We are a university field robotics team, and we build a robot or two a year for trials and contests in young maize. We need a four-wheeled, self-driving field robot with a spot sprayer, which carries our own sensors and computers along the rows.

1. Volume: two robots a year.
2. Rows stand 750 mm apart. With its wheels straight the robot is at most 450 mm wide. For transport it is at most 950 mm long and 25 kg, and at most 550 mm high once anything taller has been taken off by hand.
3. It works on loose, damp soil that resists rolling with a fifth of the weight, on slopes up to 10°. It crosses clods 40 mm high with all four wheels still loaded.
4. Speed 1.5 m/s. A run lasts 15 minutes at full load. Batteries are charged off the robot and changed without tools.
5. It turns within a radius of 550 mm, measured at its middle, and can also move sideways without turning its body.
6. It carries 0.5 kg of liquid and sprays left and right independently.
7. Our laser scanner (102 x 102 x 152 mm, 1.1 kg, four M4 threads on 60 x 40 mm in its back) looks out through the 56 mm at one end. It must see stems less than 130 mm above the soil.
8. Two computers, each 86 x 115 x 27 mm, ride on board, and an ultrasonic ranger sits near each corner. One camera is set by hand between level and 50° down. Another looks to both sides over plants 800 mm high; its mount carries a further 150 g.
9. Loads: a 150 N knock on the nose, a 110 N pull at the tail, and a 50 N sideways push 780 mm above the soil.
10. A stop button cuts driving and spraying but leaves the computers on. From full speed the robot halts within 1 m.

---

**What the field asks of it**

1. *Loads.* I budget 18 kg. Adding up the pieces gives about 20.4 kg, so I size for 21 kg laden, or 206 N. The slope in loose soil needs 206 x (0.2 cos 10° + sin 10°) = 76 N of pull. A 40 mm clod under one wheel of a 330 mm track tilts the axle by 7°.

**Turning between rows**

2. *Both axles steer.* With one steered axle at 32° of lock, the 420 mm wheelbase gives 420 / tan 32° + 134 = 806 mm even at the unsteered axle, which is too wide. Skid steering turns tightly but cannot move sideways. With both axles steered, the inner wheels give 210 / tan 32° + 134 = 470 mm and the outer ones, at 22°, give 386 mm. Turning both axles the same way moves the robot sideways. The front and rear modules are alike except for the tow plate.

3. *Wires move the tie rod.* Full lock needs 16.2 mm of travel each way. A servo arm of 15 mm radius could never give that, but a pulley of 15 mm does it in 62°, at a constant ratio. Slanted links turn the inner wheel further than the outer. The servo's 2.4 N m becomes 4.9 N m at the two knuckles together. Turning the wheels while standing needs about 2 x 0.7 x 51 N x 0.04 m = 2.9 N m. That is above the 1.6 N m continuous rating, so it must be brief.

**Pulling in loose soil**

4. *One motor and a differential per axle.* A motor at each wheel would need four gearboxes and four motor bridges, and would hang 430 g on every steered knuckle. The 36 mm planetary motor lies across the module: with its shaft it is 118 mm long, and the box has 95 mm inside lengthwise.
   - A 15:56 spur pair turns 610 rpm into 163 rpm, or 1.7 m/s on 200 mm tyres. A 17:54 pair would reach 2.0 m/s but pull only 72 N at rated current, short of the 76 N.
   - Each axle gives 4.23 N m rated and 6.35 N m at the current limit: 85 N and 127 N of pull for both.
   - The module 1 teeth see 1.8 N m / 7.5 mm = 240 N. Over 7 mm of width that is about 120 MPa, so the gears are steel C45. The pinion keeps only 1.15 mm between its keyway's corners and the tooth roots, which is to be tested.

5. *Joints on the kingpins.* A universal joint centred on each kingpin carries the drive through 32°. A single joint at that angle makes the wheel's speed pulse between 0.85 and 1.18 of its shaft's. I accept that at full lock.

**Keeping four wheels loaded**

6. *Linked suspension.* One rocking axle on a rigid body would also keep four wheels down, but the body would then copy the fixed axle's full 7°, and the upper camera would swing by 115 mm. Instead each module lifts and rolls on its own pivot. Push rods turn four rockers, whose dampers all bear on one free balancer. It evens out the diagonal wheel loads, and the body takes about half of one axle's tilt. Each axle rolls ±10° to its stops.

7. *Frame.* Two folded 3 mm cheeks carry the pivots, and five pillars carry the 3 mm deck. Folded edges stiffen the deck without thicker plate.

**Seeing stems, and surviving the nose**

8. *The scanner hangs upside down.* Standing upright at the same height, its window would begin 168 mm above the soil. Inverted, the window spans 72 to 128 mm. Hung 12 mm lower, the nose would clear the soil by only 30 mm while the rear axle rides a clod. At this height the scanner's plug stands in a hole in the deck, and four washers keep the scanner off the bracket's upper bend. The bumper passes below the window and a guard hoop above it, so neither blocks the view. A knock bends the 5 mm scanner bracket at its upper fold: 150 N x 172 mm / 354 mm³ = 73 MPa. Two braces on the deck carry the push on from the bracket's screws to two pillars.

9. *A mast in two tubes.* A quick-release clamp frees the 28 mm upper tube by hand, and a connector in its foot parts the leads. The weakest section is at the cable hole: 14.4 N m / 454 mm³ = 32 MPa nominal under the 50 N push.

**Spraying and power**

10. *Sprayer.* A half-litre bottle lies across the tail. One pump feeds two solenoid valves, each directly above its own nozzle. The nozzles are 300 mm apart and 72 mm above the soil.

11. *Two 11.1 V, 10 Ah packs.* One feeds drives and sprayer, the other the computers and sensors, so motor peaks do not pull the computers' supply down. Motors at rated current and servos and sprayer at full draw take 27.5 A. With a fifth of the charge kept to spare the cells, 8 Ah would last only 14 minutes; 10 Ah x 0.8 / 27.5 A gives 17. Each pack rides in a drawer held by two thumb screws.

12. *Stop.* The button opens the relay that feeds axles, pump and valves. A relay in each axle then shorts the motor through 0.47 ohm.

**Making two a year**

- Sheet parts: aluminium 5052, laser cut, then folded or rolled where needed, with no tooling. Inside radii of the folds equal the thickness, except 7.5 mm on the 5 mm scanner bracket.
- Levers and thicker plates: aluminium 6061, mostly 6 mm, laser cut. Seats are then bored or reamed, and screw holes drilled or tapped where needed.
- Carriers, knuckles, swing blocks and head: milled. Paired seats are drilled or reamed in line before a fork is opened.
- Shafts, pins, hubs and pillars: turned. Roll pins and stub axles are stainless 420.
- Shell: ABS vacuum formed over a plug, with 4° of draft at its hem. An injection mould cannot be justified for two shells.
- Ranger housings: PA12 sintered from powder, because their recesses and eyes need no tool that way.
- Rims: black acetal, turned and milled. Tyres are stretched onto them.
- Bought: motors, differentials, joints, servos, dampers, bearings, pump, valves, hoses and connectors.

**Assembly and service**

1. Bolt beam, roll pin and sockets to each tray.
2. Build bulkhead, motor, differential, stays and bearing end plate as one unit and slide it in. Add tie rod, second end plate and steering, then hook in and tension the wires.
3. Fit carriers, shafts, knuckles and links.
4. Plug the board with the lid held 60 mm up, which the slack in the leads allows. Two clips keep leads off gears and half shaft.
5. Slide a swing block onto each roll pin and hang both modules between the cheeks. Add frame plate, pillars, balancer, rockers, dampers and push rods.
6. Screw on the finished deck, then lower mast, main board, computers, panel, shell, upper mast, wheels and battery drawers.
7. Calibrate the steering and test the stop. A flat pack is unplugged as its drawer slides out.

**Check against the brief**

| Need | Result |
|---|---|
| Width, length | Met: 400 and 853 mm |
| Height for transport | Met: 462 mm with the upper mast off |
| Mass | Met by estimate: 18 to 20.4 kg |
| 10° slope, loose soil | Met by the motors: 85 N rated against 76 N. The tyres must grip with 76 / (206 x cos 10°) = 0.37 of the load, which is not shown and must be tried in such soil. The current limit allows 127 N; how long the motors bear it is to be tested, as is the thin pinion |
| 40 mm clods | Axle roll met: 10° against 7°. Clearance is 58 mm on the level, and 60 - 18 = 42 mm at the nose while the rear axle rides a clod, less what the wheels sink in, so it is to be tested. The nose must rise by whatever they sink beyond 2 mm, with the scan still under 130 mm |
| Speed | Met: 1.7 m/s at 11.1 V |
| 15-minute run | Met by estimate: 17 minutes with a fifth of the charge kept, to be tested. The current that holds the new brakes open may take 10 Ah x 0.8 / 0.25 h - 27.5 A = 4.5 A |
| Battery change | Met: thumb screws and plugs |
| Turning, sidestep | Met: 470 mm at worst; 15° sideways |
| Spraying | Met for 0.5 kg and separate sides; spray pattern to be tested |
| Scanner, cameras | Met but for the scanner's view to the sides and setting the camera by hand: window at 72 to 128 mm, tilt 0 to 55° once four screws are slackened with a key (the two in the slots must become thumb screws, with collars that lift their wide heads over the pivot screws 7.5 mm away, and the pivot screws be locked just slack, so that it is set by hand), upper lens at 934 mm panning ±90°. The front ranger pods reach down to 121 mm and their screws to 116 mm, which partly hides the window's top 12 mm to each side. These pods must rise 12 mm |
| Computers, rangers | Met: two on a rubber-mounted plate, one ranger per corner |
| 150 g on the head | To be tested |
| Knock, tail pull | Bracket holds: 73 MPa against 5052-H32's yield of about 160 MPa; deck, screws and the whole tow path to be tested, the tow path at the 127 N that the axles can pull |
| Push at 780 mm | Tube holds: even three times 32 MPa at the hole's edge is under 6061-T6's yield of 240 MPa; clamp and the deck under the mast to be tested. Stability missed: 39 N m against 206 N x 0.186 m = 38 N m about the tread's edge, so the robot can tip. Kingpins must move 24 mm out each side, to 448 mm overall and a 494 mm turn, and low ballast must bring the robot to 20.5 kg empty, 21 kg laden: 201 N x 0.21 m = 42 N m. That is thin, and the body's lean under the push takes some of it, or all once the centre of gravity shifts 3 N m / 201 N = 15 mm. That shift must be worked out and the springs stiffened if need be. The result is to be tested, as is the tyres' room at shell and pods |
| Stop within 1 m | Estimated 0.4 m on the level, to be tested; missed on a firm slope, where the robot creeps on, as a shorted motor is no parking brake. Each motor needs a spring-applied brake that opens only under power and alone holds 206 N x sin 10° x 0.1 m = 3.6 N m at the wheels. Only 16 mm is free behind the motor, so the axle boxes must widen with the kingpins. Computers stay on |

Weak spots: the axle boxes keep soil out but are not watertight, so their boards must be coated against damp. I accept that at full lock the outer wheels stand about 3° off the ideal angle, and 22° - atan(210 / (494 + 158)) = 4° once the kingpins have moved out.

The model that follows has neither the wider stance with its ballast, nor the brakes with their wider axle boxes, nor the higher front pods, the camera's thumb screws or the coated boards yet. All must be in it before release.

design.py (build123d, millimetres) builds the pieces and their assembly, and ends with product, the parts list, where each made piece names the folder of its shop programs. Its other words: bodies: what moves as one, the first standing still; joins: how the copies of a body hold; joints: a tree, each at 0 in the pose drawn; flexible: thin and springy; stops: copies that meet at the end of a range; loops: pins that close a linkage; couples: gears, screws, belts and cables; rolls: how it runs on the floor; springs: their two ends; cables: drawn only; order: each copy with the way it comes from, and how far; show: about six seconds of the product at work; along: threaded on before the wire is fixed; tube: a soft hose that may be pinched shut; bends: pressed aside as the other moves; yearly: how many are made in a year; spec: the ratings, loads, sizes and flows of such a product; drives: what moves each axis; tools: tool points with their payload. Part 1 of 5:

FILE: design.py
"""Field robot for maize rows: two drive and steering modules on a balanced suspension, sensor mast and spot sprayer."""
from functools import cache
from math import acos, atan2, cos, degrees, hypot, pi, radians, sin, sqrt, tan

from build123d import *


UP, DOWN, AFT, FORE, RIGHT, LEFT = (0, 0, 1), (0, 0, -1), (1, 0, 0), (-1, 0, 0), (0, 1, 0), (0, -1, 0)
BOTH = (-1, 1)
CLEAR = {2: 2.4, 3: 3.4, 4: 4.5, 5: 5.5, 6: 6.6}  # ISO 273 medium
LEAD = 0.4  # lead-in of bores and shaft ends
EDGE_BREAK = 0.3  # on the cut edges of plates that a hand meets
TIGHT = 0.01  # seats of bearings are this much under size, those of dowels twice as much
THIN, SHEET, PLATE = 2, 3, 6
CLINCH, BUSH_SEAT, SHOULDER = {3: 4.2, 4: 5.4}, 8, 8  # holes for clinch nuts; flanged bush for a shoulder screw 6 x 8

# Stance
AXLE_X, AXLE_Z, KINGPIN_Y = 210, 100, 134
LOCK, CRAB, ROLL, DROOP, BUMP, PAN = 32, 15, 10, 2, 6, 90  # ranges of the axes; LOCK is that of the wheel on the inside of a turn

# Wheel; lengths run outward from the kingpin
TYRE_R, TYRE_W, CARCASS_R, WHEEL_MID = 100, 70, 94, 31
LUGS, LUG_W, LUG_ANGLE = 16, 11, 38
RIM_R, RIM_W, RIM_WALL, RIM_LIP, DISC = 85, 62, 4, 2, 8
SPOKE_PAIRS, SPOKE_W, SPOKE_GAP, SPOKE_ROOT = 5, 6, 26, 26
HUB_FACE, HUB_END, HUB_D, HUB_PILOT, HUB_PCD = 54, 65, 42, 20, 32
SHAFT, KEY, KEY_L, KEY_AT = 8, 2, 10, 48  # DIN 6885 key
NUT_SEAT, NUT_WELL = 56, 16
KEY_SEAT, HALF_SHAFT, SHAFT_FLAT, SHAFT_BUSH, WHEEL_BEARING = 1.2, 7.98, (1, 12), 12, 16
YOKE_D, YOKE_L, YOKE_FLOOR, YOKE_PIN = 16, 20, 9, 15  # DIN 808 joint

# Knuckle and carrier
KNUCKLE_W, KNUCKLE_H, KNUCKLE_GAP, BARREL = 24, 34.2, 20, (23, 39)
BEARING_FLANGE, WHEEL_FLOAT = 1.1, 0.1  # F688 bearings; their spacer is so much too long that the nut never loads the balls
STUB_SHOULDER, HUB_AT = BARREL[0] - BEARING_FLANGE, BARREL[1] + BEARING_FLANGE + WHEEL_FLOAT
CARRIER_H, CARRIER_GAP, CARRIER_W, CARRIER_BASE, CARRIER_NOSE = 48, 36, 44, 8, 10
CARRIER_SCREWS = [(a * 16, b * 9) for a in BOTH for b in BOTH]
CARRIER_DOWELS, CARRIER_DOWEL = [(a * 16, 0) for a in BOTH], 4
CARRIER_DOWEL_SEAT = CARRIER_DOWEL - 2 * TIGHT
CARRIER_SLOT = (CARRIER_DOWEL + 1, CARRIER_DOWEL + 0.04)  # one dowel locates the carrier; the other clocks it, in a slot that points to the first

# Steering: two wires draw the tie rod sideways, and its slanted links turn the inner wheel further than the outer, 32 against 22 degrees
STEER_ARM, STEER_LINK, STEER_EYE, STEER_PLAY = (-30, 7), 22, 7, 0.1
STEER_ARM_SCREWS = [(-7, 18.5), (7, 18.5)]
TIE_X, TIE_D, TIE_FLAT, TIE_TIP, TIE_BUSH, WIPER = -44, 10, 4, 6, 12, (16, 3)
TIE_Z = KNUCKLE_H / 2 - SHOULDER - 2 * STEER_PLAY - TIE_D / 2 + TIE_FLAT
PULLEY_R, WIRE, WIRE_Z, WIRE_WRAP, GROOVE, GROOVE_PITCH = 15, 1, 19, 90, 1.3, 2  # each wire has a groove of its own
NIPPLE, NIPPLE_HOLE, TERMINAL_HOLE, TERMINAL = 2.5, 2.6, 3.2, (-15, -7, 11)  # swaged onto a wire's ends; the terminal's mouth, and its thread's ends, from its post
WIRE_POST_Y, WIRE_POST_SEAT, WIRE_POST, WIRE_POST_FLATS, WIRE_POST_SHANK = 50, 1.5, (8, 12), 6, (5, 8)

# Axle module; x runs from the axle toward the robot's end, z from the axle
BOX_IN, BOX_OUT, BOX_FLOOR, BOX_TOP, BOX_HALF, END_Y = -55, 45, -33, 84, 92, 90
WALL_SCREW_Z, LID_SCREW_X = (-17, -3, 66), (-38, 30)
LIP_TOP, SKIRT_END, SKIRT_SCREW_Z = -4, -16, (-10, WALL_SCREW_Z[2])  # the lid's skirt laps over the tray's lip
GEAR_MODULE, PINION_TEETH, RING_TEETH, BACKLASH, MOTOR_LEAN = 1, 15, 56, 0.08, 15  # they run in lithium grease
GEAR_CENTRES = GEAR_MODULE * (PINION_TEETH + RING_TEETH) / 2
MOTOR_X, MOTOR_Z = GEAR_CENTRES * sin(radians(MOTOR_LEAN)), GEAR_CENTRES * cos(radians(MOTOR_LEAN))
MOTOR_PILOT, MOTOR_PCD, MOTOR_KEY, BULKHEAD_Y = 22, 28, 13, 30
STAYS, STAY_D, STAY_SPIGOT = [(-31, -19), (31, -19), (-17, 38)], 12, (8, 5.5)  # they line the bulkhead's bearing up with the end plate's
PINION_Y, PINION_HUB, PINION_W, RING_Y, RING_W, RING_BORE, RING_PCD = 35, 7, 8, 42.5, 7, 18, 26
DIFF_Y, DIFF_BEARING, DIFF_NECK, BEARING_W, DIFF_FLOAT = 67.5, 21, 12, 5, 0.2  # 6801 bearings
DIFF_SEAT, WHEEL_SEAT = DIFF_BEARING - TIGHT, WHEEL_BEARING - TIGHT
SERVO_X, SERVO_Z, POT_Z = -25, 40, -1
SERVO_POSTS = [(SERVO_X + a * 8.9, y) for a in BOTH for y in (21, -54)]
PULLEY_Z, PULLEY_H, PULLEY_HUB, HORN_D, HORN_PCD = 6, 16.5, (26, 8), 24, 17
GROOVES = [WIRE_Z + side * GROOVE_PITCH / 2 - PULLEY_Z for side in BOTH]
SOCKET_Y, SOCKET_Z, DATA_SOCKET, POWER_SOCKET = 62, 60, 16, 21  # GX16 and SP21, so that neither takes the other's plug
SOCKETS = {-1: ("Socket", "Plug", DATA_SOCKET), 1: ("Power socket", "Power plug", POWER_SOCKET)}
AXLE_BOARD, AXLE_BOARD_X = (160, 50), 16
AXLE_BOARD_HOLES = [(a * 75, b * 18) for a in BOTH for b in BOTH]
AXLE_PLUGS = {"power": (62, -19), "motor": (74, 3), "data": (-63, -20), "encoder": (-63, 20), "thermistor": (-51, 20), "potentiometer": (-49, -20), "servo": (-36, -21)}
HITCH_SCREWS = [(24, -15), (24, 15)]
MOTOR_CLIP, POT_CLIP, CLIP_SEAT = (46, 35), (-22, 26), 1.5  # on the lid's skirt and the plain end plate; they keep the leads off the gears and the half shaft

# Suspension
PIVOT_X, PIVOT_Z, SWING, SWING_W, SWING_H = 98, 90, (-10, 44), 47.8, 24
ROLL_D, ROLL_FLANGE, ROLL_FLANGE_T, ROLL_SCREW, ROLL_STOP, LIFT_STOP, STOP_PIN = 12, 46, 6, 12, 16, 26, 6 - 2 * TIGHT
ROLL_STOP_HOLE, LIFT_STOP_SLOT, LIFT_STOP_SEAT = 11.6, 6.5, 14
ROCKER_HUB, ROCKER_SEAT, ROCKER_PRESS = 19, 16, 0.05
ROLL_Z = PIVOT_Z - AXLE_Z
ROCKER_PIVOT, ROCKER_LINK, ROCKER_DAMPER, ROCKER_Z = (57, 41), (52, 103), (75, 123), 201
PILLARS = [(a * ROCKER_PIVOT[0], b * ROCKER_PIVOT[1]) for a in BOTH for b in BOTH] + [(0, 0)]
PILLAR_D, PILLAR_FOOT, PILLAR_FLATS, BALANCER_PIN = 10, 16, (14, 8), 10
LINK_FOOT, CONE_D, CONE_H = (-44, 40), 12, 8  # the push rods slant inward, so that the springs hold the body against roll too
DAMPER_POST, EYE_W, EYE_BORE = 12, 6, 5
DAMPER_L = ROCKER_DAMPER[0] + BALANCER_PIN
DAMPER_OUT, DAMPER_IN, DAMPER_BODY = 7, 21, 46
BUMP_RUBBER = (9, 15)  # on the damper's rod, inside the spring; it takes the last third of the lift
SPRING_D, SPRING_WIRE, SPRING_COILS, SPRING_SEAT, SPRING_L, SPRING_FREE = 15.5, 1.8, 13, 15, 57, 64.5  # 2.75 N/mm, 21 N at ride height
ROD_END, BALL_W = 18, 6  # from the ball's middle to the rod; width of the ball
LINK_IN = Vector(*ROCKER_LINK, ROCKER_Z - CONE_H - BALL_W / 2)
LINK_OUT = Vector(AXLE_X + LINK_FOOT[0], LINK_FOOT[1], AXLE_Z + BOX_TOP + SHEET + CONE_H + BALL_W / 2)

# Frame
FRAME_Z, FRAME_PLATE, CHEEK_Y, CHEEK_FLANGE = 171.5, (78, 116), 25, 28
CHEEK_TIES = [(-62, 106), (62, 106)]
SIDE_BOX_X, SIDE_BOX_Y, SIDE_BOX_Z, SIDE_BOX_T, SIDE_BOX_DEEP = 80, 134, (84, 176), 1.5, 102
SIDE_BOX_SCREW_X, SIDE_BOX_TOP_Y, SIDE_BOX_FLOOR_Y = 26, 106, 43  # a box is a drawer: with two thumb screws slackened it slides out, and its pack is charged off the robot
BATTERY, BATTERY_Y, BATTERY_PAD, STRAP_W = (138, 46, 62), 96, 3, 20
BATTERY_LEAD, BATTERY_PLUG = (29, 66), (-58, 36)
DECK_Z, DECK_X, DECK_Y, DECK_EAR, DECK_FLANGE = 235, 302, 100, (256, 134), 24  # ears and sensor arms begin beyond a tyre at full lift, roll and lock
DECK_TOP = DECK_Z + SHEET
DECK_RELIEF = 24  # round notches at the ends of the flanges
BRACE_W, BRACE_BELLY = (24, 56, 30), (192, 0)  # widths at the pillar, the belly and the bracket
AXLE_LEAD, RANGER_LEAD, SPRAYER_LEAD = (96, 62), (280, 86), 280

# Corner rangers
POD_AT, POD_Z, POD_H, POD_PLATE, POD_BODY, POD_SCREW = (349, 172), 121, 46, (44, 50, 16), (38, 44, 13), 18
CAN_D, CAN_PITCH, POD_LEAD = 16, 22, (-9, 5)
POD_EYE, POD_RECESS = (-11.5, 10, 3), (22, 13, 0.6)  # peephole for the ranger's lamp; field for a label
ARM_ROOT, ARM_FOOT, ARM_W, ARM_BEND, ARM_SCREWS = (272, 100), (349, 161), 16, 42, (8, 30)
ARM_REACH = hypot(ARM_FOOT[0] - ARM_ROOT[0], ARM_FOOT[1] - ARM_ROOT[1])
ARM_ANGLE = degrees(atan2(ARM_FOOT[1] - ARM_ROOT[1], ARM_FOOT[0] - ARM_ROOT[0]))
POD_TOP = POD_Z + POD_H + 2 * THIN

# Nose
BRACKET_X, BRACKET_HALF, BRACKET_FOOT, BRACKET_T, BRACKET_BEND, BRACKET_FLANGE, BRACKET_WING = -261, 57, 66, 5, 7.5, 38, 46
SCANNER_R, SCANNER_Z, SCANNER_H, SCANNER_HOOD, SCANNER_GAP = 51, 72, 152, 56, 0.8  # washers keep it off the bracket's upper bend
SCANNER_LEAD, SCANNER_PORT = -289, 18  # its plug stands in a hole in the deck
SCANNER_SCREWS = [(a * 30, z) for a in BOTH for z in (145, 185)]
BRACKET_SCREWS = [(-284, y) for y in (-36, 36)]
WING_HOLE = (-298, 196)
GUARD_Z, GUARD_H, GUARD_SCREWS = 176, 14, (-282, -298)
SCANNER_X = BRACKET_X - BRACKET_T - SCANNER_GAP - SCANNER_R
GUARD_LEG = GUARD_SCREWS[0] - SCANNER_X + 7
BUMPER_TIP, BUMPER_NOSE, BUMPER_W = (-336, 160), -392, 22

# Mast
MAST_FOOT, LOWER_TUBE, LOWER_WALL, LOWER_TOP = 268, 32, 3, 462
UPPER_TUBE, UPPER_WALL, UPPER_SPAN = 28, 1.5, (392, 904)
SOCKET_D, SOCKET_FLANGE, SOCKET_PCD, SOCKET_BOLT, SOCKET_PORT = 42, 68, 56, 298, 258
SOCKET_BORE, MAST_PORT_D, MAST_BOLT_HOLE, MAST_PLAY, SLIT_END = 25, 14, 5.2, 0.3, 4.5
MAST_PORT, CLAMP_H, SLIT = 492, 15, (2, 35)
SHELF_T, SHELF_W, SHELF_SCREW, CAP_DEEP = 10, 50, 19.5, 24
CAMERA_SHELF_Z, CAMERA_SHELF_L, COMPASS_SHELF_Z, COMPASS_SHELF_L = 541, 107, 779, 75
FORK_X, FORK_H, FORK_L, CAMERA, CAMERA_TILT = -85, 32, 26, (52, 28, 26), 28
CAMERA_RANGE, CAMERA_SLOT = (0, 55), 7.5  # from level to steeply down
COMPASS_X, COMPASS, COMPASS_RIM, SPARE_HOLES = -29, (12, 50, 46), 1.5, [(x, side * 15) for x in (-48, -65) for side in BOTH]
PLUG_L, PLUG_FLANGE, HEAD_SPAN, HEAD_W, HEAD_H, HEAD_BRIM = 21, 10, (-15, 31), 26, 32, 2
HEAD_SCREWS, HEAD_CAMERA = [(-11, side * 9.5) for side in BOTH], (4, 24, 31.6)
HEAD_Z = UPPER_SPAN[1] + PLUG_FLANGE + 0.5 + SHEET
PLUG_SCREW, PAN_HORN, PAN_PCD, PAN_CUP = 12, 20, 14, 3.5  # the servo hangs in the head and turns with it; its horn is screwed into the plug
PAN_MID, PAN_PITCH, PAN_SEAT = 5.5, 28, 7.5  # micro servo 23 x 12
EAR_POCKET, SERVO_POCKET, CAMERA_POCKET, HEAD_CORNERS = (36, 13), (23.6, 20, 28), (20, 12, 28), (3.2, 5.2)
HEAD_LEAD, HEAD_LEAD_D, CAMERA_POCKET_DEEP = (26, 0), 8, 19.5
MAST_CONNECTOR, MAST_SLEEVE = (15, 45), 25  # M12 cable plug and socket in the upper mast's foot
TAPES = ((862, 22), (464, 14))
MAST_TIES = (660, 827)

# Panel and electronics
PANEL_SPAN, PANEL_HALF, PANEL_Z, PANEL_NOSE, PANEL_CORNER = (-45, 215), 55, 328, 40, 10
PANEL_LAP, PANEL_GASKET = 7, (6, 4.5)  # the panel reaches under the shell's window, which presses a sponge strip onto it by over a quarter
STOP_AT, DISPLAY_X, DISPLAY_WINDOW = (45, 0), 76, (32, 81, 0.5)
DISPLAY_SCREWS = [(DISPLAY_X + a * 12, b * 44) for a in BOTH for b in BOTH]
PANEL_POSTS = [(184, -45), (184, 45)]
BUTTONS = [(126, 0), (152, 0), (139, -13), (139, 13), (117, -31), (117, 31), (166, -27)]
TOGGLES = [(184, -8), (184, 16)]
LAMPS, LAMP_HOLE = [(107, -45), (158, -45), (138, 45), (162, 45)], 6.2
TRAY_X, TRAY, MOUNT_H = -142, (190, 170), 10
TRAY_MOUNTS = [(TRAY_X + a * 82, b * 76) for a in BOTH for b in BOTH]
COMPUTER, COMPUTER_X = (86, 115, 27), (TRAY_X - 46, TRAY_X + 46)
MAIN_BOARD, MAIN_BOARD_X = (150, 76), 116
MAIN_BOARD_HOLES = [(a * 70, b * 33) for a in BOTH for b in BOTH]
MAIN_PLUGS = {"front axle": (-57, 32), "front right ranger": (-42, 32), "compass": (-27, 32), "pan": (-13, 32), "computer": (1, 32), "gyroscope": (16, 32), "rear right ranger": (31, 32),
              "right valve": (44, 32), "pump": (55, 32), "front left ranger": (-57, -32), "rear axle": (-42, -32), "display": (-27, -32), "buttons": (-7, -32), "lamps": (14, -32),
              "rear left ranger": (31, -32), "left valve": (44, -32), "relay": (55, -32), "stop": (-66, 14), "power": (68, -12), "switched": (68, 12)}
DECK_UNITS = {"Relay": (228, -52, 44), "Fuse box": (228, 44, 58), "Axle fuse box": (72, -85, 58), "Converter": (150, -76, 64), "Gyroscope": (150, 76, 40)}  # x, y, screw pitch

# Sprayer
TANK_X, TANK_Z, TANK_R, TANK_END, TANK_BODY, TANK_L = 369, 247, 33, 74, 142, 196
CRADLE_Y, CRADLE_SCREWS, BAND_Y, PEG_Z = 62, (268, 292), 52, 204
BOOM_X, BOOM_T, BOOM_SCREW_Z = 392, 4, (181, 197)
BOOM_OUTLINE = [(54, 220), (80, 199), (161, 187), (161, 116), (139, 116), (128, 154)]
VALVE_X, VALVE_Y, VALVE_Z, VALVE_H = 410, 150, 132, 22
INLET, OUTLET, PUMP_SCREWS = (372, 189), (0, 186), [(-18, 186), (-18, 174), (28, 183)]
HOSE, HOSE_BORE, FITTING_L, PLUG_IN = 6, 4, 22, 12
NOZZLE_L = 22
NOZZLE_BORE, NOZZLE_TIP, FAN_DEEP, FAN_ANGLE = 3.2, 1, 1.5, 60  # a vee across the drill's point: a flat fan of 0.4 l/min at 2 bar
PEG_D, PEG_L = 6, 14
TANK_STOP, TANK_STOP_POSTS = (16, 22.5), {-1: 30, 1: 10}  # tabs under the bottle's shoulder and behind its base

# Shell
SHELL_WALL = 2
SHELL_HEM, SHELL_RIM, SHELL_TOP = 205, 222, 336
SHELL_DRAFT = 4
CREASE = 7  # a crease is rounded over this length to each side
NOSE_RIM, TAIL_RIM, RIM_BLEND, CHIN_X, CHIN, CHIN_RIM = 235, 247, 14, -292, (45, 100), 229  # the chin ends above the scanner
FRONT_ARCH = ((-272, NOSE_RIM), (-205, 256), (-126, SHELL_RIM - 4))
REAR_ARCH = ((122, SHELL_RIM - 4), (200, 267), (260, TAIL_RIM))
SHELL_POSTS = [(x, side * 128) for x in (-289, 292) for side in BOTH]
FRONT_POST, REAR_POST, POST_HOLE, POST_GRIP = 5, 17, 6, 2.5
# Ribs from nose to tail. Each has (x, half width, z) of: lip of sill or wing, its root, top of the flank, edge of the roof, crown; and (x, half width) above the panel.
SHELL_RIBS = [
    ((-323, 0, 236), (-320, 0, 249), (-313, 0, 276), (-302, 0, 292), (-190, 0, 324), (-36, 0)),
    ((-322, 48, 236), (-319, 48, 249), (-312, 48, 274), (-301, 44, 290), (-190, 22, 323), (-35, 9)),
    ((-316, 84, 237), (-311, 81, 248), (-305, 76, 272), (-296, 66, 287), (-187, 36, 322), (-32, 17)),
    ((-314, 112, 244), (-296, 99, 248), (-290, 93, 275), (-285, 73, 291), (-180, 44, 322), (-28, 23)),
    ((-311, 147, 245), (-277, 116, 248), (-268, 103, 282), (-266, 77, 297), (-168, 50, 323), (-24, 28)),
    ((-270, 154, 246), (-254, 129, 264), (-245, 108, 292), (-242, 79, 303), (-153, 54, 325), (-19, 32)),
    ((-236, 157, 263), (-222, 128, 286), (-218, 112, 299), (-214, 81, 309), (-136, 57, 327), (-14, 35)),
    ((-190, 157, 267), (-184, 131, 288), (-185, 119, 303), (-183, 83, 314), (-117, 59, 329), (-8, 38)),
    ((-147, 157, 251), (-144, 139, 276), (-150, 129, 303), (-151, 84, 318), (-96, 61, 331), (-2, 40)),
    ((-124, 156, 226), (-124, 142, 254), (-127, 132, 304), (-128, 85, 321), (-78, 62, 332), (4, 41)),
    ((-109, 150, 248), (-108, 142, 253), (-108, 134, 305), (-108, 85, 323), (-61, 63, 333), (10, 42)),
    ((-77, 151, 249), (-77, 143, 254), (-77, 135, 308), (-77, 86, 326), (-37, 64, 334), (20, 43)),
    ((0, 151, 252), (0, 143, 257), (0, 135, 311), (0, 88, 330), (20, 66, 335), (48, 45)),
    ((76, 151, 254), (76, 143, 259), (76, 134, 313), (76, 87, 331), (80, 66, 335), (88, 46)),
    ((108, 150, 255), (108, 142, 260), (108, 132, 313), (108, 86, 331), (106, 66, 335), (108, 46)),
    ((122, 156, 235), (125, 142, 262), (127, 130, 313), (127, 85, 331), (124, 65, 335), (123, 46)),
    ((147, 157, 261), (149, 137, 289), (152, 126, 314), (152, 83, 330), (146, 64, 335), (141, 46)),
    ((185, 158, 278), (186, 128, 302), (188, 116, 317), (188, 80, 329), (176, 63, 335), (164, 46)),
    ((228, 157, 278), (228, 122, 302), (228, 108, 317), (226, 75, 327), (206, 62, 335), (184, 46)),
    ((264, 154, 257), (258, 121, 275), (260, 103, 315), (258, 70, 325), (226, 58, 334), (196, 44)),
    ((300, 144, 258), (284, 110, 262), (281, 99, 313), (277, 65, 323), (237, 50, 333), (202, 40)),
    ((317, 108, 256), (307, 100, 263), (294, 90, 311), (285, 57, 323), (242, 42, 333), (205, 33)),
    ((329, 66, 251), (323, 63, 264), (301, 58, 312), (289, 40, 324), (244, 27, 333), (206, 21)),
    ((333, 0, 251), (327, 0, 264), (304, 0, 313), (291, 0, 325), (245, 0, 334), (206, 0)),
]


# ---------------------------------------------------------------- features
def at(point, z=UP, x=None):
    """A place whose z axis, and x axis if given, point these ways."""
    x = x or (RIGHT if abs(Vector(z).normalized().X) > 0.9 else AFT)
    z = Vector(z).normalized()
    return Plane(origin=point, x_dir=Vector(x) - z * z.dot(Vector(x)), z_dir=z).location


def level(points, z):
    return [(x, y, z) for x, y in points]


def polar(r, angle, centre=(0, 0)):
    return centre[0] + r * cos(radians(angle)), centre[1] + r * sin(radians(angle))


def bolt_circle(pcd, count, start=0, centre=(0, 0)):
    return [polar(pcd / 2, start + k * 360 / count, centre) for k in range(count)]


def span(x0, x1, y0, y1, r=0, mode=Mode.ADD):
    with Locations(((x0 + x1) / 2, (y0 + y1) / 2)):
        if r:
            RectangleRounded(abs(x1 - x0), abs(y1 - y0), r, mode=mode)
        else:
            Rectangle(abs(x1 - x0), abs(y1 - y0), mode=mode)


def circles(points, d, mode=Mode.SUBTRACT):
    with Locations(*points):
        Circle(d / 2, mode=mode)


def outline(points, r=0, mode=Mode.ADD):
    """A polygon with its corners rounded."""
    turn = sum(a[0] * b[1] - a[1] * b[0] for a, b in zip(points, [*points[1:], points[0]]))
    face = Face(Wire.make_polygon(points if turn > 0 else points[::-1]))
    add(face.fillet_2d(r, face.vertices()) if r else face, mode=mode)


def lever(a, ra, b, rb, mode=Mode.ADD):
    """Two circles and the tangents between them."""
    along, spread = degrees(atan2(b[1] - a[1], b[0] - a[0])), degrees(acos((ra - rb) / hypot(b[0] - a[0], b[1] - a[1])))
    p, q, r, s = polar(ra, along - spread, a), polar(rb, along - spread, b), polar(rb, along + spread, b), polar(ra, along + spread, a)
    add(Face(Wire([Edge.make_line(p, q), Edge.make_three_point_arc(q, polar(rb, along, b), r), Edge.make_line(r, s), Edge.make_three_point_arc(s, polar(ra, along + 180, a), p)])), mode=mode)


def slab(x0, x1, y0, y1, z0, z1, r=0, mode=Mode.ADD):
    with BuildSketch(Plane.XY.offset(z0)) as plan:
        span(x0, x1, y0, y1, r)
    extrude(plan.sketch, amount=z1 - z0, mode=mode)


def boss(point, way, d, length, mode=Mode.ADD):
    add(Solid.make_cylinder(d / 2, length, Plane(at(point, way))), mode=mode)


def hexagon(z, flats, height, mode=Mode.ADD):
    with BuildSketch(Plane.XY.offset(z)) as plan:
        RegularPolygon(flats / 2, 6, major_radius=False)
    extrude(plan.sketch, amount=height, mode=mode)


def spun(points):
    """A solid round Z from (radius, z) corners; a third number chamfers that corner."""
    corners = []
    for k, p in enumerate(points):
        here = Vector(p[0], 0, p[1])
        beside = [Vector(q[0], 0, q[1]) for q in (points[k - 1], points[(k + 1) % len(points)])]
        corners += [here + (q - here).normalized() * p[2] for q in beside] if len(p) > 2 and p[2] else [here]
    return Solid.revolve(Face(Wire.make_polygon(corners)), 360, Axis.Z)


def turned(*points, mode=Mode.ADD):
    add(spun(points), mode=mode)


def holes(points, out, d, depth, lead=0):
    """Holes from points on a face that looks toward out."""
    mouth = [(d / 2 + lead, 0), (d / 2, -lead)] if lead else [(d / 2, 0)]
    tool = spun([(0, 0), *mouth, (d / 2, -depth), (0, -depth)])
    add([at(p, out) * tool for p in points], mode=Mode.SUBTRACT)


def keyseat(z):
    with BuildSketch(Plane.YZ.offset(SHAFT / 2)) as seat:
        with Locations((0, z)):
            SlotOverall(KEY_L, KEY, rotation=90)
    extrude(seat.sketch, amount=-KEY_SEAT, mode=Mode.SUBTRACT)


def flange(a, b, height, t, r=None):
    """Folds a flange up from the edge a to b of a sheet on z = 0, on the edge's right. The inside radius is r, or else the thickness; height is measured outside."""
    edge, r = Vector(b) - Vector(a), r or t
    with BuildSketch(Plane(origin=(*a, 0), x_dir=edge.cross(Vector(UP)), z_dir=-edge)) as fold:
        with Locations((0, r + t)):
            Circle(r + t)
            Circle(r, mode=Mode.SUBTRACT)
        span(0, r + t, 0, r + t, mode=Mode.INTERSECT)
        span(r, r + t, r + t, height)
    extrude(fold.sketch, amount=-edge.length)


def teeth(count):
    """Involute spur teeth, 20 degrees, with a tooth on +x."""
    pitch = GEAR_MODULE * count / 2
    base, root, tip = pitch * cos(radians(20)), pitch - 1.25 * GEAR_MODULE, pitch + GEAR_MODULE
    unwound = lambda r: degrees(tan(acos(base / r)) - acos(base / r))
    half = lambda r: degrees((pi * GEAR_MODULE / 2 - BACKLASH) / 2 / pitch) + unwound(pitch) - unwound(max(r, base))
    radii, edges = [root + (tip - root) * k / 5 for k in range(6)], []
    for k in range(count):
        mid, step = k * 360 / count, 360 / count
        rise, fall = [polar(r, mid - half(r)) for r in radii], [polar(r, mid + half(r)) for r in radii[::-1]]
        edges += [Edge.make_spline([Vector(p) for p in rise]), Edge.make_three_point_arc(rise[-1], polar(tip, mid), fall[0]), Edge.make_spline([Vector(p) for p in fall]),
                  Edge.make_three_point_arc(fall[-1], polar(root, mid + step / 2), polar(root, mid + step - half(root)))]
    return Face(Wire(edges))


# ---------------------------------------------------------------- shell
def faired(points, closed):
    """Twice as many points, on the smooth curve that the given ones steer."""
    n, out = len(points), []
    for k, p in enumerate(points):
        end = not closed and k in (0, n - 1)
        out.append(p if end else (points[k - 1] + p * 6 + points[(k + 1) % n]) / 8)
        if closed or k < n - 1:
            out.append((p + points[(k + 1) % n]) / 2)
    return out


def shell_rib(row, side):
    lip, root, flank, roof, crown = (Vector(x, side * y, z) for x, y, z in row[:5])
    outward = Vector(lip.X - max(-250, min(250, lip.X)), lip.Y / 2).normalized()
    hem = Vector(lip.X, lip.Y, SHELL_HEM) + outward * (lip.Z - SHELL_HEM) * tan(radians(SHELL_DRAFT))
    top = Vector(row[5][0], side * row[5][1], SHELL_TOP)
    points = [hem + (lip - hem) * k / 5 for k in range(5)]
    for a, b in ((lip, root), (root, flank), (flank, roof)):
        share = min(CREASE / (b - a).length, 1 / 3) if a is lip else 0.25
        points += [a, a + (b - a) * share, b - (b - a) * share]
    return faired(points + [roof, roof + (crown - roof) * 0.25 + Vector(0, 0, (crown.Z - roof.Z) * 0.1), crown, Vector((crown.X + top.X) / 2, (crown.Y + top.Y) / 2, SHELL_TOP - (SHELL_TOP - crown.Z) * 0.3), top], False)


@cache
def shell_body(inset=0):
    """The solid under the shell's outer face, or under a face so far inside it: a loft of rings from the hem to the panel."""
    ribs = [shell_rib(row, -1) for row in SHELL_RIBS] + [shell_rib(row, 1) for row in SHELL_RIBS[-2:0:-1]]
    rings = [faired(faired(ring, True), True)[::2] for ring in zip(*ribs)]
    wires = []
    for k, ring in enumerate(rings):
        below, above, points = rings[max(k - 1, 0)], rings[min(k + 1, len(rings) - 1)], []
        for i, p in enumerate(ring):
            normal = (ring[(i + 1) % len(ring)] - ring[i - 1]).cross(above[i] - below[i])
            normal = Vector(normal.X, normal.Y) if k == 0 else Vector(0, 0, 1) if ring is rings[-1] else normal
            points.append(p - normal.normalized() * inset)
        wires.append(Wire([Edge.make_spline(points, periodic=True, parameters=list(range(len(points) + 1)))]))
    return Solid.make_loft(wires)


def shell_trim():
    """What is cut away below the rim, seen from the side."""
    with BuildSketch(Plane.XZ) as trim:
        with BuildLine():
            Polyline(REAR_ARCH[2], (360, TAIL_RIM), (360, 190), (CHIN_X, 190), (CHIN_X, NOSE_RIM), FRONT_ARCH[0])
            ThreePointArc(*FRONT_ARCH)
            Line(FRONT_ARCH[2], REAR_ARCH[0])
            ThreePointArc(*REAR_ARCH)
        make_face()
        span(-200, 200, 190, SHELL_RIM)
        fillet([v for v in trim.vertices() if CHIN_X + 1 < v.X < 350], RIM_BLEND)
    return trim.sketch


def chin_trim():
    """What is cut away below the nose, seen from the front."""
    half = [(CHIN[0], CHIN_RIM), (CHIN[1], NOSE_RIM), (200, NOSE_RIM), (200, 170)]
    with BuildSketch(Plane.YZ.offset(CHIN_X + 2)) as trim:
        outline(half + [(-y, z) for y, z in half[::-1]], 2 * RIM_BLEND)
    return trim.sketch


def make_shell():
    outer, room, trim, chin, window = shell_body(), shell_body(SHELL_WALL), shell_trim(), chin_trim(), panel_outline()
    with BuildPart() as shell:
        add(outer)
        extrude(trim, amount=200, both=True, mode=Mode.SUBTRACT)
        extrude(chin, amount=-60, mode=Mode.SUBTRACT)
        extrude(window, amount=SHELL_TOP + 10, mode=Mode.SUBTRACT)
        add(room, mode=Mode.SUBTRACT)
        holes(level(SHELL_POSTS, SHELL_TOP), UP, POST_HOLE, SHELL_TOP - SHELL_RIM)
    return shell.part


# ---------------------------------------------------------------- axle module
EDGE_Y = END_Y - PLATE / 2
WALL_IN, WALL_OUT, FLOOR_TOP = BOX_IN + THIN, BOX_OUT - SHEET, BOX_FLOOR + THIN
ROLL_SCREWS = [(a * ROLL_SCREW, b * ROLL_SCREW) for a in BOTH for b in BOTH]
MOTOR_SCREWS = bolt_circle(MOTOR_PCD, 4, 45 - MOTOR_LEAN, (MOTOR_X, MOTOR_Z))
LID_SCREWS = [(x, side * EDGE_Y) for x in LID_SCREW_X for side in BOTH]
LINK_FEET = [(LINK_FOOT[0], side * LINK_FOOT[1]) for side in BOTH]
LID_POSTS = [(AXLE_BOARD_X + b, a) for a, b in AXLE_BOARD_HOLES]
WHEEL_SCREWS = bolt_circle(HUB_PCD, SPOKE_PAIRS, -90)


def tie_pin(angle):
    """How far out a link's pin stands in the tie rod when that wheel is the inner one and turned so far."""
    eye = Vector(STEER_ARM).rotate(Axis.Z, angle)
    return KINGPIN_Y + eye.Y - sqrt(STEER_LINK ** 2 - (eye.X - TIE_X) ** 2)


def outer_lock(stroke):
    """How far that stroke of the tie rod turns the outer wheel."""
    arm, pin = Vector(STEER_ARM), Vector(TIE_X, tie_pin(0) + stroke - KINGPIN_Y)
    return degrees(acos((arm.length ** 2 + pin.length ** 2 - STEER_LINK ** 2) / (2 * arm.length * pin.length)) + atan2(pin.Y, -pin.X) - atan2(arm.Y, -arm.X))


TIE_PIN_Y, TIE_STROKE = tie_pin(0), tie_pin(0) - tie_pin(LOCK)
TIE_STOP_Y, OUTER_LOCK = END_Y - PLATE - 1 - TIE_STROKE - 1.5, outer_lock(TIE_STROKE)  # a 3 mm pin meets the bush's flange at full lock


def make_axle_tray():
    x0, x1 = BOX_IN + 2 * THIN, WALL_OUT - 2 * THIN
    with BuildPart() as tray:
        slab(x0, x1, -BOX_HALF, BOX_HALF, 0, THIN)
        flange((x1, -BOX_HALF), (x1, BOX_HALF), LIP_TOP - BOX_FLOOR, THIN)
        flange((x0, BOX_HALF), (x0, -BOX_HALF), BOX_TOP - BOX_FLOOR, THIN)
        holes(level(SERVO_POSTS, THIN), UP, CLEAR[4], THIN)
        holes(level(HITCH_SCREWS, THIN), UP, CLINCH[4], THIN)
        holes([(WALL_OUT, side * EDGE_Y, SKIRT_SCREW_Z[0] - BOX_FLOOR) for side in BOTH], AFT, CLEAR[3], THIN)
        holes([(BOX_IN, side * EDGE_Y, z - BOX_FLOOR) for side in BOTH for z in WALL_SCREW_Z], FORE, CLEAR[3], THIN)
        holes([(BOX_IN, y, ROLL_Z + z - BOX_FLOOR) for y, z in ROLL_SCREWS], FORE, CLEAR[4], THIN)
        for side, (*_, d) in SOCKETS.items():
            holes([(BOX_IN, side * SOCKET_Y, SOCKET_Z - BOX_FLOOR)], FORE, d + 0.2, THIN)
    return tray.part


def make_axle_lid():
    """Drawn upside down; it carries the push rods' feet, and its skirt is the module's outer wall."""
    fold, top = BOX_OUT - 2 * SHEET, BOX_TOP + SHEET
    with BuildPart() as lid:
        with BuildSketch():
            span(BOX_IN, fold, -BOX_HALF, BOX_HALF)
            circles(LID_SCREWS + LID_POSTS, CLEAR[3])
            circles(LINK_FEET, CLINCH[3])
        extrude(amount=SHEET)
        flange((fold, -BOX_HALF), (fold, BOX_HALF), top - SKIRT_END, SHEET)
        holes([(BOX_OUT, side * EDGE_Y, top - z) for side in BOTH for z in SKIRT_SCREW_Z], AFT, CLEAR[3], SHEET)
    return lid.part


def end_plate(bearing):
    """z = PLATE is the face toward -y."""
    lip = WALL_OUT - THIN
    with BuildPart() as plate:
        with BuildSketch() as plan:
            outline([(WALL_IN, FLOOR_TOP), (lip, FLOOR_TOP), (lip, LIP_TOP), (WALL_OUT, LIP_TOP + 1), (WALL_OUT, BOX_TOP), (WALL_IN, BOX_TOP)])
            fillet(plan.vertices().group_by(Axis.Y)[0], THIN + 0.5)
            fillet(plan.vertices().sort_by_distance((WALL_OUT, BOX_TOP))[0], SHEET + 0.5)
            circles([(0, 0)], DIFF_BEARING - 3 if bearing else SHAFT + 1)
        extrude(amount=PLATE)
        if bearing:
            holes([(0, 0, PLATE)], UP, DIFF_SEAT, BEARING_W, LEAD)
            holes(level(STAYS, PLATE), UP, STAY_SPIGOT[0], PLATE, LEAD)
        holes([(TIE_X, TIE_Z, PLATE if bearing else 0)], UP if bearing else DOWN, TIE_BUSH, PLATE, LEAD)
        holes(level(CARRIER_DOWELS, PLATE), UP, CARRIER_DOWEL_SEAT, PLATE)
        holes(level(CARRIER_SCREWS, PLATE), UP, 4, PLATE)
        holes([(WALL_IN, z, PLATE / 2) for z in WALL_SCREW_Z], FORE, 3, 9)
        holes([(x, z, PLATE / 2) for x, z in zip((lip, WALL_OUT), SKIRT_SCREW_Z)], AFT, 3, 9)
        holes([(x, BOX_TOP, PLATE / 2) for x in LID_SCREW_X], RIGHT, 3, 9)
    return plate.part


def make_bearing_end_plate():
    return end_plate(True)


def make_plain_end_plate():
    return end_plate(False)


def make_bulkhead():
    with BuildPart() as bulkhead:
        with BuildSketch():
            lever((0, 0), 16, (MOTOR_X, MOTOR_Z), 19)
            lever((MOTOR_X, MOTOR_Z), 17, STAYS[2], 8)
            for stay in STAYS[:2]:
                lever((0, 0), 15, stay, 8)
            circles([(0, 0)], DIFF_BEARING - 3)
        extrude(amount=PLATE)
        holes([(0, 0, 0)], DOWN, DIFF_SEAT, BEARING_W, LEAD)
        holes(level(STAYS, 0), DOWN, STAY_SPIGOT[0], PLATE, LEAD)
        holes([(MOTOR_X, MOTOR_Z, PLATE)], UP, MOTOR_PILOT, PLATE, LEAD)
        holes(level(MOTOR_SCREWS, 0), DOWN, CLEAR[3], PLATE)
    return bulkhead.part


def make_stay():
    length, r, spigot = END_Y - 2 * PLATE - BULKHEAD_Y, (STAY_SPIGOT[0] - 0.03) / 2, STAY_SPIGOT[1]
    with BuildPart() as stay:
        turned((0, -spigot), (r, -spigot, LEAD), (r, 0), (STAY_D / 2, 0), (STAY_D / 2, length), (r, length), (r, length + spigot, LEAD), (0, length + spigot))
        holes([(0, 0, -spigot)], DOWN, 5, 14)
        holes([(0, 0, length + spigot)], UP, 5, 14)
    return stay.part


def make_pinion():
    with BuildPart() as pinion:
        turned((0, 0), (7, 0, LEAD), (7, PINION_HUB), (0, PINION_HUB))
        extrude(Pos(0, 0, PINION_HUB) * teeth(PINION_TEETH), amount=PINION_W)
        holes([(0, 0, 0)], DOWN, SHAFT, PINION_HUB + PINION_W, LEAD)
        slab(0, SHAFT / 2 + 1, -KEY / 2, KEY / 2, 0, PINION_HUB + PINION_W, mode=Mode.SUBTRACT)
        holes([(0, -7, PINION_HUB / 2)], LEFT, 3, 7)
    return pinion.part


def make_ring_gear():
    with BuildPart() as gear:
        extrude(teeth(RING_TEETH), amount=RING_W)
        holes([(0, 0, RING_W)], UP, RING_BORE, RING_W, LEAD)
        holes(level(bolt_circle(RING_PCD, 4), RING_W), UP, CLEAR[3], RING_W)
    return gear.part


def half_shaft(length):
    """From the joint's end to the flat that sits in the side gear."""
    r = HALF_SHAFT / 2
    with BuildPart() as shaft:
        turned((0, 0), (r, 0, LEAD), (r, length, LEAD), (0, length))
        slab(r - SHAFT_FLAT[0], r + 1, -r, r, length - SHAFT_FLAT[1], length, mode=Mode.SUBTRACT)
        holes([(r, 0, YOKE_PIN - YOKE_FLOOR)], AFT, 3, SHAFT)
    return shaft.part


def make_short_half_shaft():
    return half_shaft(KINGPIN_Y - YOKE_FLOOR - DIFF_Y - 0.5)


def make_long_half_shaft():
    return half_shaft(KINGPIN_Y - YOKE_FLOOR + DIFF_Y - 0.5)


def make_carrier():
    back = END_Y - KINGPIN_Y
    foot = (CARRIER_W / 2, back + CARRIER_BASE)
    touch = polar(CARRIER_NOSE, degrees(atan2(foot[1], foot[0]) + acos(CARRIER_NOSE / hypot(*foot))))
    locating, clocking = CARRIER_DOWELS
    with BuildPart() as carrier:
        with BuildSketch():
            outline([(-foot[0], back), (foot[0], back), foot, touch, (-touch[0], touch[1]), (-foot[0], foot[1])])
            Circle(CARRIER_NOSE)
        extrude(amount=CARRIER_H / 2, both=True)
        slab(-CARRIER_W, CARRIER_W, foot[1], CARRIER_NOSE + 1, -CARRIER_GAP / 2, CARRIER_GAP / 2, mode=Mode.SUBTRACT)
        for a in BOTH:
            holes([(0, 0, a * CARRIER_H / 2)], (0, 0, a), BUSH_SEAT, CARRIER_H / 2, LEAD)
        holes([(locating[0], back, locating[1])], LEFT, CARRIER_DOWEL, CARRIER_BASE, LEAD)
        with BuildSketch(Plane.XZ.offset(-back)):
            with Locations(clocking):
                SlotOverall(*CARRIER_SLOT)
        extrude(amount=-CARRIER_BASE, mode=Mode.SUBTRACT)
        chamfer(carrier.edges(Select.LAST).group_by(Axis.Y)[0], LEAD)
        holes([(0, foot[1], 0)], RIGHT, SHAFT_BUSH, CARRIER_BASE, LEAD)
        holes([(x, foot[1], z) for x, z in CARRIER_SCREWS], RIGHT, CLEAR[4], CARRIER_BASE)
    return carrier.part


def make_knuckle():
    with BuildPart() as knuckle:
        with BuildSketch():
            span(-KNUCKLE_W / 2, KNUCKLE_W / 2, -9, BARREL[1])
            fillet(vertices().group_by(Axis.Y)[0], 9)
        extrude(amount=KNUCKLE_H / 2, both=True)
        slab(-KNUCKLE_W, KNUCKLE_W, -10, BARREL[0], -KNUCKLE_GAP / 2, KNUCKLE_GAP / 2, mode=Mode.SUBTRACT)
        for y, out in zip(BARREL, (LEFT, RIGHT)):
            holes([(0, y, 0)], out, WHEEL_SEAT, BARREL[1] - BARREL[0], LEAD)  # F688 bearings
        holes([(0, 0, KNUCKLE_H / 2)], UP, 5, KNUCKLE_H)
        holes(level(STEER_ARM_SCREWS, KNUCKLE_H / 2), UP, 4, KNUCKLE_H / 2)
    return knuckle.part


def make_steering_arm():
    near, far = STEER_ARM_SCREWS
    with BuildPart() as arm:
        with BuildSketch():
            lever(near, 7, far, 5.5)
            lever(near, 7, STEER_ARM, 6)
        extrude(amount=PLATE)
        holes(level(STEER_ARM_SCREWS, PLATE), UP, CLEAR[4], PLATE)
        holes([(*STEER_ARM, PLATE)], UP, 5, PLATE)
    return arm.part


def make_steering_link():
    with BuildPart() as link:
        with BuildSketch():
            lever((0, 0), STEER_EYE, (STEER_LINK, 0), STEER_EYE)
        extrude(amount=PLATE)
        holes([(0, 0, PLATE)], UP, BUSH_SEAT, PLATE, LEAD)
        holes([(STEER_LINK, 0, 0)], DOWN, BUSH_SEAT, PLATE, LEAD)
    return link.part


def make_stub_axle():
    r = SHAFT / 2
    with BuildPart() as stub:
        turned((0, YOKE_FLOOR), (r, YOKE_FLOOR, LEAD), (r, YOKE_L), (5.25, YOKE_L), (5.25, STUB_SHOULDER), (r, STUB_SHOULDER), (r, NUT_SEAT - 1.5, LEAD), (3, NUT_SEAT - 1.5), (3, HUB_END + 1, 0.6), (0, HUB_END + 1))
        keyseat(KEY_AT)
        holes([(r, 0, YOKE_PIN)], AFT, 3, SHAFT)
    return stub.part


def make_bearing_spacer():
    length = HUB_AT - STUB_SHOULDER - 2 * BEARING_W
    with BuildPart() as spacer:
        turned((4.1, 0), (5.25, 0), (5.25, length), (4.1, length))
    return spacer.part


def make_hub():
    pilot = (HUB_PILOT - 0.1) / 2
    with BuildPart() as hub:
        turned((SHAFT / 2, HUB_AT, 0.3), (5.75, HUB_AT), (5.75, HUB_AT + 1), (10, HUB_AT + 1, LEAD), (10, HUB_FACE - 8), (HUB_D / 2, HUB_FACE - 8, LEAD), (HUB_D / 2, HUB_FACE, LEAD),
               (pilot, HUB_FACE), (pilot, HUB_END, LEAD), (NUT_WELL / 2, HUB_END, LEAD), (NUT_WELL / 2, NUT_SEAT), (SHAFT / 2, NUT_SEAT))
        slab(0, SHAFT / 2 + 1, -KEY / 2, KEY / 2, HUB_AT, NUT_SEAT, mode=Mode.SUBTRACT)
        holes(level(WHEEL_SCREWS, HUB_FACE), UP, 4, 8)
    return hub.part


def rim_windows():
    with BuildSketch() as windows:
        Circle(RIM_R - RIM_WALL - 1)
        for k in range(SPOKE_PAIRS):
            way = 90 + k * 360 / SPOKE_PAIRS
            lever((0, 0), SPOKE_GAP / 2 + SPOKE_W, polar(RIM_R, way), SPOKE_GAP / 2 + SPOKE_W, Mode.SUBTRACT)
        for k in range(SPOKE_PAIRS):
            way = 90 + k * 360 / SPOKE_PAIRS
            lever(polar(SPOKE_ROOT + SPOKE_GAP / 2, way), SPOKE_GAP / 2, polar(RIM_R, way), SPOKE_GAP / 2)
        Circle(RIM_R - RIM_WALL - 2, mode=Mode.INTERSECT)
        fillet([v for v in windows.vertices() if not SPOKE_ROOT + SPOKE_GAP / 2 < hypot(v.X, v.Y) < RIM_R / 2 and abs(v.Y) > 0.01], 3.5)
    return windows.sketch


def rim_blank():
    half, inside = RIM_W / 2, RIM_R - RIM_WALL
    with BuildPart() as blank:
        turned((inside, -half, 1), (RIM_R + RIM_LIP, -half), (RIM_R + RIM_LIP, 3 - half), (RIM_R, 3 - half), (RIM_R, half - 3), (RIM_R + RIM_LIP, half - 3), (RIM_R + RIM_LIP, half),
               (HUB_PILOT / 2, half), (HUB_PILOT / 2, half - DISC, 0.5), (inside, half - DISC))
    return blank.part


def make_rim():
    half, blank, windows = RIM_W / 2, rim_blank(), rim_windows()
    with BuildPart() as rim:
        add(blank)
        extrude(windows, amount=half, mode=Mode.SUBTRACT)
        holes(level(WHEEL_SCREWS, half), UP, CLEAR[4], DISC)
    return rim.part


def make_pulley():
    rim, root, hub, seat = PULLEY_R + 1, PULLEY_R - WIRE / 2, PULLEY_HUB[0] / 2, 10
    with BuildPart() as pulley:
        turned((3, 0, LEAD), (hub, 0, LEAD), (hub, PULLEY_HUB[1]), (rim, PULLEY_HUB[1], LEAD), (rim, PULLEY_H, LEAD), (HORN_D / 2, PULLEY_H, LEAD), (HORN_D / 2, seat), (4.5, seat), (4.5, seat - 2.5), (3, seat - 2.5))
        for side, z in zip(BOTH, GROOVES):
            turned((root, z - GROOVE / 2), (rim, z - GROOVE / 2), (rim, z + GROOVE / 2), (root, z + GROOVE / 2), mode=Mode.SUBTRACT)
            holes([(*polar(rim, 180 + side * WIRE_WRAP), z)], (*polar(1, 180 + side * WIRE_WRAP), 0), NIPPLE_HOLE, rim)
        holes(level(bolt_circle(HORN_PCD, 2, 90), 0), DOWN, CLEAR[3], seat)
        holes([(hub, 0, 3.5)], AFT, 3, hub)
    return pulley.part


def make_pot_plate():
    with BuildPart() as plate:
        with BuildSketch():
            span(SERVO_X - 13.5, SERVO_X + 13.5, -59, 26, 3)
            circles(SERVO_POSTS, CLEAR[4])
            circles([(SERVO_X, 0)], 7.2)
        extrude(amount=THIN)
    return plate.part


def make_tie_rod():
    """It slides in both end plates. Its flats look toward +x: one at each end for a link, and a seat for each wire post."""
    r, end = TIE_D / 2, TIE_PIN_Y + TIE_TIP
    with BuildPart() as rod:
        turned((0, -end), (r, -end, 0.5), (r, end, 0.5), (0, end))
        for a in BOTH:
            slab(r - TIE_FLAT, r, -r, r, a * (TIE_PIN_Y - STEER_EYE - 1), a * end, mode=Mode.SUBTRACT)
            slab(r - WIRE_POST_SEAT, r, -r, r, a * WIRE_POST_Y - WIRE_POST[0] / 2, a * WIRE_POST_Y + WIRE_POST[0] / 2, mode=Mode.SUBTRACT)
            holes([(r - TIE_FLAT, 0, a * TIE_PIN_Y)], AFT, 5, TIE_D)
            holes([(r - WIRE_POST_SEAT, 0, a * WIRE_POST_Y)], AFT, WIRE_POST_SHANK[0], TIE_D)
            holes([(r, 0, a * TIE_STOP_Y)], AFT, 3, TIE_D)
    return rod.part


def make_wire_post():
    (d, high), r, deep = WIRE_POST, (WIRE_POST_SHANK[0] + 0.03) / 2, WIRE_POST_SHANK[1]
    with BuildPart() as post:
        turned((0, -deep), (r, -deep, LEAD), (r, 0), (d / 2, 0), (d / 2, high), (0, high))
        for a in BOTH:
            slab(-d, d, a * WIRE_POST_FLATS / 2, a * d, high - d, high, mode=Mode.SUBTRACT)
        holes([(0, d / 2, WIRE_Z - TIE_Z - TIE_D / 2 + WIRE_POST_SEAT)], RIGHT, TERMINAL_HOLE, d)
    return post.part


def make_push_rod():
    length = (LINK_OUT - LINK_IN).length - 2 * ROD_END
    with BuildPart() as rod:
        turned((0, 0), (5, 0, 0.5), (5, length, 0.5), (0, length))
        holes([(0, 0, 0)], DOWN, 3, 12)
        holes([(0, 0, length)], UP, 3, 12)
    return rod.part


def make_hitch():
    with BuildPart() as hitch:
        with BuildSketch():
            outline([(14, -24), (45, -24), (72, -9), (72, 9), (45, 24), (14, 24)], 6)
            circles(HITCH_SCREWS, CLEAR[4])
            circles([(60, 0)], 8.5)
        extrude(amount=SHEET)
    return hitch.part


# ---------------------------------------------------------------- suspension and frame
ROLL_L = SWING[1] - SWING[0] + 2.2


def make_axle_beam():
    """It spreads the roll pin's load to both end plates; the origin is on the pin."""
    with BuildPart() as beam:
        with BuildSketch():
            RectangleRounded(2 * BOX_HALF, ROLL_FLANGE, 3)
            circles([(0, 0)], ROLL_D)
            circles(ROLL_SCREWS, CLEAR[4])
            circles([(side * EDGE_Y, z - ROLL_Z) for side in BOTH for z in WALL_SCREW_Z[:2]], CLEAR[3])
        extrude(amount=PLATE)
    return beam.part


def make_roll_pin():
    r = (ROLL_D - 0.03) / 2
    with BuildPart() as pin:
        turned((0, -SHEET), (r, -SHEET, LEAD), (r, 0), (ROLL_FLANGE / 2, 0, LEAD), (ROLL_FLANGE / 2, ROLL_FLANGE_T, LEAD), (r, ROLL_FLANGE_T), (r, ROLL_FLANGE_T + ROLL_L, LEAD), (0, ROLL_FLANGE_T + ROLL_L))
        holes([(0, 0, ROLL_FLANGE_T + ROLL_L)], UP, 5, 14)
        holes(level(ROLL_SCREWS, 0), DOWN, 4, ROLL_FLANGE_T)
        holes([(a * ROLL_STOP, 0, 0) for a in BOTH], DOWN, STOP_PIN, ROLL_FLANGE_T)
    return pin.part

def make_swing_block():
    with BuildPart() as block:
        slab(*SWING, -SWING_W / 2, SWING_W / 2, -SWING_H / 2, SWING_H / 2, 2)
        holes([(SWING[1], 0, 0)], AFT, ROLL_D + 2, SWING[1] - SWING[0], LEAD)
        holes([(SWING[1], a * ROLL_STOP, 0) for a in BOTH], AFT, ROLL_STOP_HOLE, 8)  # the roll stop's pins swing in them
        for side in BOTH:
            holes([(0, side * SWING_W / 2, 0)], (0, side, 0), 5, 11)
            holes([(LIFT_STOP, side * SWING_W / 2, 0)], (0, side, 0), STOP_PIN, LIFT_STOP_SEAT + 0.5, LEAD)  # its pin is pressed to the end of the reamed length
    return block.part


def open_slots(y, start, wide, t):
    """The battery drawer's two slots, in a flange under y, from z = start out to its edge."""
    with BuildSketch(Plane.XZ.offset(-y)) as slots:
        for a in BOTH:
            lever((a * SIDE_BOX_SCREW_X, start), wide / 2, (a * SIDE_BOX_SCREW_X, start + 20), wide / 2)
    extrude(slots.sketch, amount=t, mode=Mode.SUBTRACT)


def make_cheek():
    """Drawn flat side down: y is the height above the soil."""
    low, high, ear = SIDE_BOX_Z[0] + SHEET, FRAME_Z - 2 * SHEET, PIVOT_X + LIFT_STOP + 11
    top, foot = FRAME_PLATE[0] - 2, 50
    half = [(foot, low), (foot, low + 2), (foot + 4, low + 2), (foot + 4, PIVOT_Z - 11), (ear - 4, PIVOT_Z - 11), (ear, PIVOT_Z - 7), (ear, PIVOT_Z + 12), (top, high - 6), (top, high)]
    play = degrees((LIFT_STOP_SLOT - 6) / 2 / LIFT_STOP)
    stops = [polar(LIFT_STOP, angle, (PIVOT_X, PIVOT_Z)) for angle in (play - DROOP, BUMP - play)]
    with BuildPart() as cheek:
        with BuildSketch():
            outline(half + [(-x, z) for x, z in half[::-1]])
            span(-40, 40, 108, 146, 10, Mode.SUBTRACT)
            circles(CHEEK_TIES, CLEAR[5])
            for a in BOTH:
                droop, bump = ((a * x, z) for x, z in stops)
                lever(droop, LIFT_STOP_SLOT / 2, bump, LIFT_STOP_SLOT / 2, Mode.SUBTRACT)  # the lift stop's pin swings in it
        extrude(amount=SHEET)
        holes([(a * PIVOT_X, PIVOT_Z, 0) for a in BOTH], DOWN, BUSH_SEAT, SHEET, LEAD)
        flange((-foot, low), (foot, low), CHEEK_FLANGE, SHEET)
        flange((top, high), (-top, high), CHEEK_FLANGE, SHEET)
        holes([(a * ROCKER_PIVOT[0], FRAME_Z, ROCKER_PIVOT[1] - CHEEK_Y) for a in BOTH], RIGHT, CLEAR[5], SHEET)
        open_slots(SIDE_BOX_Z[0], SIDE_BOX_FLOOR_Y - CHEEK_Y, CLEAR[4], SHEET)
    return cheek.part


def make_frame_plate():
    with BuildPart() as plate:
        with BuildSketch():
            RectangleRounded(2 * FRAME_PLATE[0], 2 * FRAME_PLATE[1], 3)
            circles(PILLARS, CLEAR[5])
            circles([(a * SIDE_BOX_SCREW_X, b * SIDE_BOX_TOP_Y) for a in BOTH for b in BOTH], CLINCH[3])
            circles([(BATTERY_LEAD[0], b * BATTERY_LEAD[1]) for b in BOTH], 16)
        extrude(amount=SHEET)
    return plate.part


def make_battery_box():
    """Drawn on its outer face: y is the height above the soil."""
    t, (low, high) = SIDE_BOX_T, SIDE_BOX_Z
    x, y0, y1 = SIDE_BOX_X - 2 * t, low + 2 * t, high - 2 * t
    with BuildPart() as box:
        with BuildSketch():
            span(-x, x, y0 + 1, y1 - 1)  # the corners are left open, not welded shut
            span(1 - x, x - 1, y0, y1)
        extrude(amount=t)
        flange((1 - x, y0), (x - 1, y0), SIDE_BOX_DEEP, t)
        flange((x - 1, y1), (1 - x, y1), SIDE_BOX_Y - SIDE_BOX_TOP_Y + 8, t)
        flange((x, y0 + 1), (x, y1 - 1), SIDE_BOX_Y - CHEEK_Y - CHEEK_FLANGE - 1, t)
        flange((-x, y1 - 1), (-x, y0 + 1), SIDE_BOX_Y - CHEEK_Y - CHEEK_FLANGE - 1, t)
        open_slots(high, SIDE_BOX_Y - SIDE_BOX_TOP_Y, CLEAR[5], t)
        holes([(a * SIDE_BOX_SCREW_X, low, SIDE_BOX_Y - SIDE_BOX_FLOOR_Y) for a in BOTH], LEFT, CLINCH[4], t)
        for a in BOTH:
            slot = SIDE_BOX_Y - BATTERY_Y + a * (BATTERY[1] / 2 + 1)
            slab(-STRAP_W / 2 - 1, STRAP_W / 2 + 1, low, low + t, slot - 1.5, slot + 1.5, mode=Mode.SUBTRACT)
    return box.part


def make_pillar():
    seat, top, r = ROCKER_Z - 1 - FRAME_Z - SHEET, DECK_Z - FRAME_Z - SHEET, (PILLAR_D - 0.03) / 2
    with BuildPart() as pillar:
        turned((0, 0), (PILLAR_FOOT / 2, 0, LEAD), (PILLAR_FOOT / 2, seat, LEAD), (r, seat), (r, top, LEAD), (0, top))
        for a in BOTH:
            slab(-PILLAR_FOOT, PILLAR_FOOT, a * PILLAR_FLATS[0] / 2, a * PILLAR_FOOT, 0, PILLAR_FLATS[1], mode=Mode.SUBTRACT)  # for a spanner
        holes([(0, 0, 0)], DOWN, 5, 17)
        holes([(0, 0, top)], UP, 5, 14)
    return pillar.part


ROCKER_HUB_L = DECK_Z - ROCKER_Z - 1.4  # a bush's flange and 0.4 of end play


def make_rocker_hub():
    bore, seat = PILLAR_D / 2 + 1, (ROCKER_SEAT + ROCKER_PRESS) / 2
    with BuildPart() as hub:
        turned((bore, 0, LEAD), (seat, 0, LEAD), (seat, PLATE), (ROCKER_HUB / 2, PLATE), (ROCKER_HUB / 2, ROCKER_HUB_L, LEAD), (bore, ROCKER_HUB_L, LEAD))
    return hub.part


def make_link_cone():
    with BuildPart() as cone:
        turned((1.55, 0), (CONE_D / 2, 0, 0.3), (CONE_D / 2, CONE_H + 2.5 - CONE_D / 2), (2.5, CONE_H), (1.55, CONE_H))
    return cone.part


def make_rocker():
    link, damper = (tuple(a - b for a, b in zip(p, ROCKER_PIVOT)) for p in (ROCKER_LINK, ROCKER_DAMPER))
    with BuildPart() as rocker:
        with BuildSketch():
            lever((0, 0), 13, link, 6)
            lever((0, 0), 13, damper, 6)
            lever(link, 6, damper, 6)
            outline([(0, 0), damper, link])
            circles([link, damper], 3)
            circles([(4, 46)], 16)
        extrude(amount=PLATE)
        for z, out in ((0, DOWN), (PLATE, UP)):
            holes([(0, 0, z)], out, ROCKER_SEAT, PLATE, LEAD)
    return rocker.part
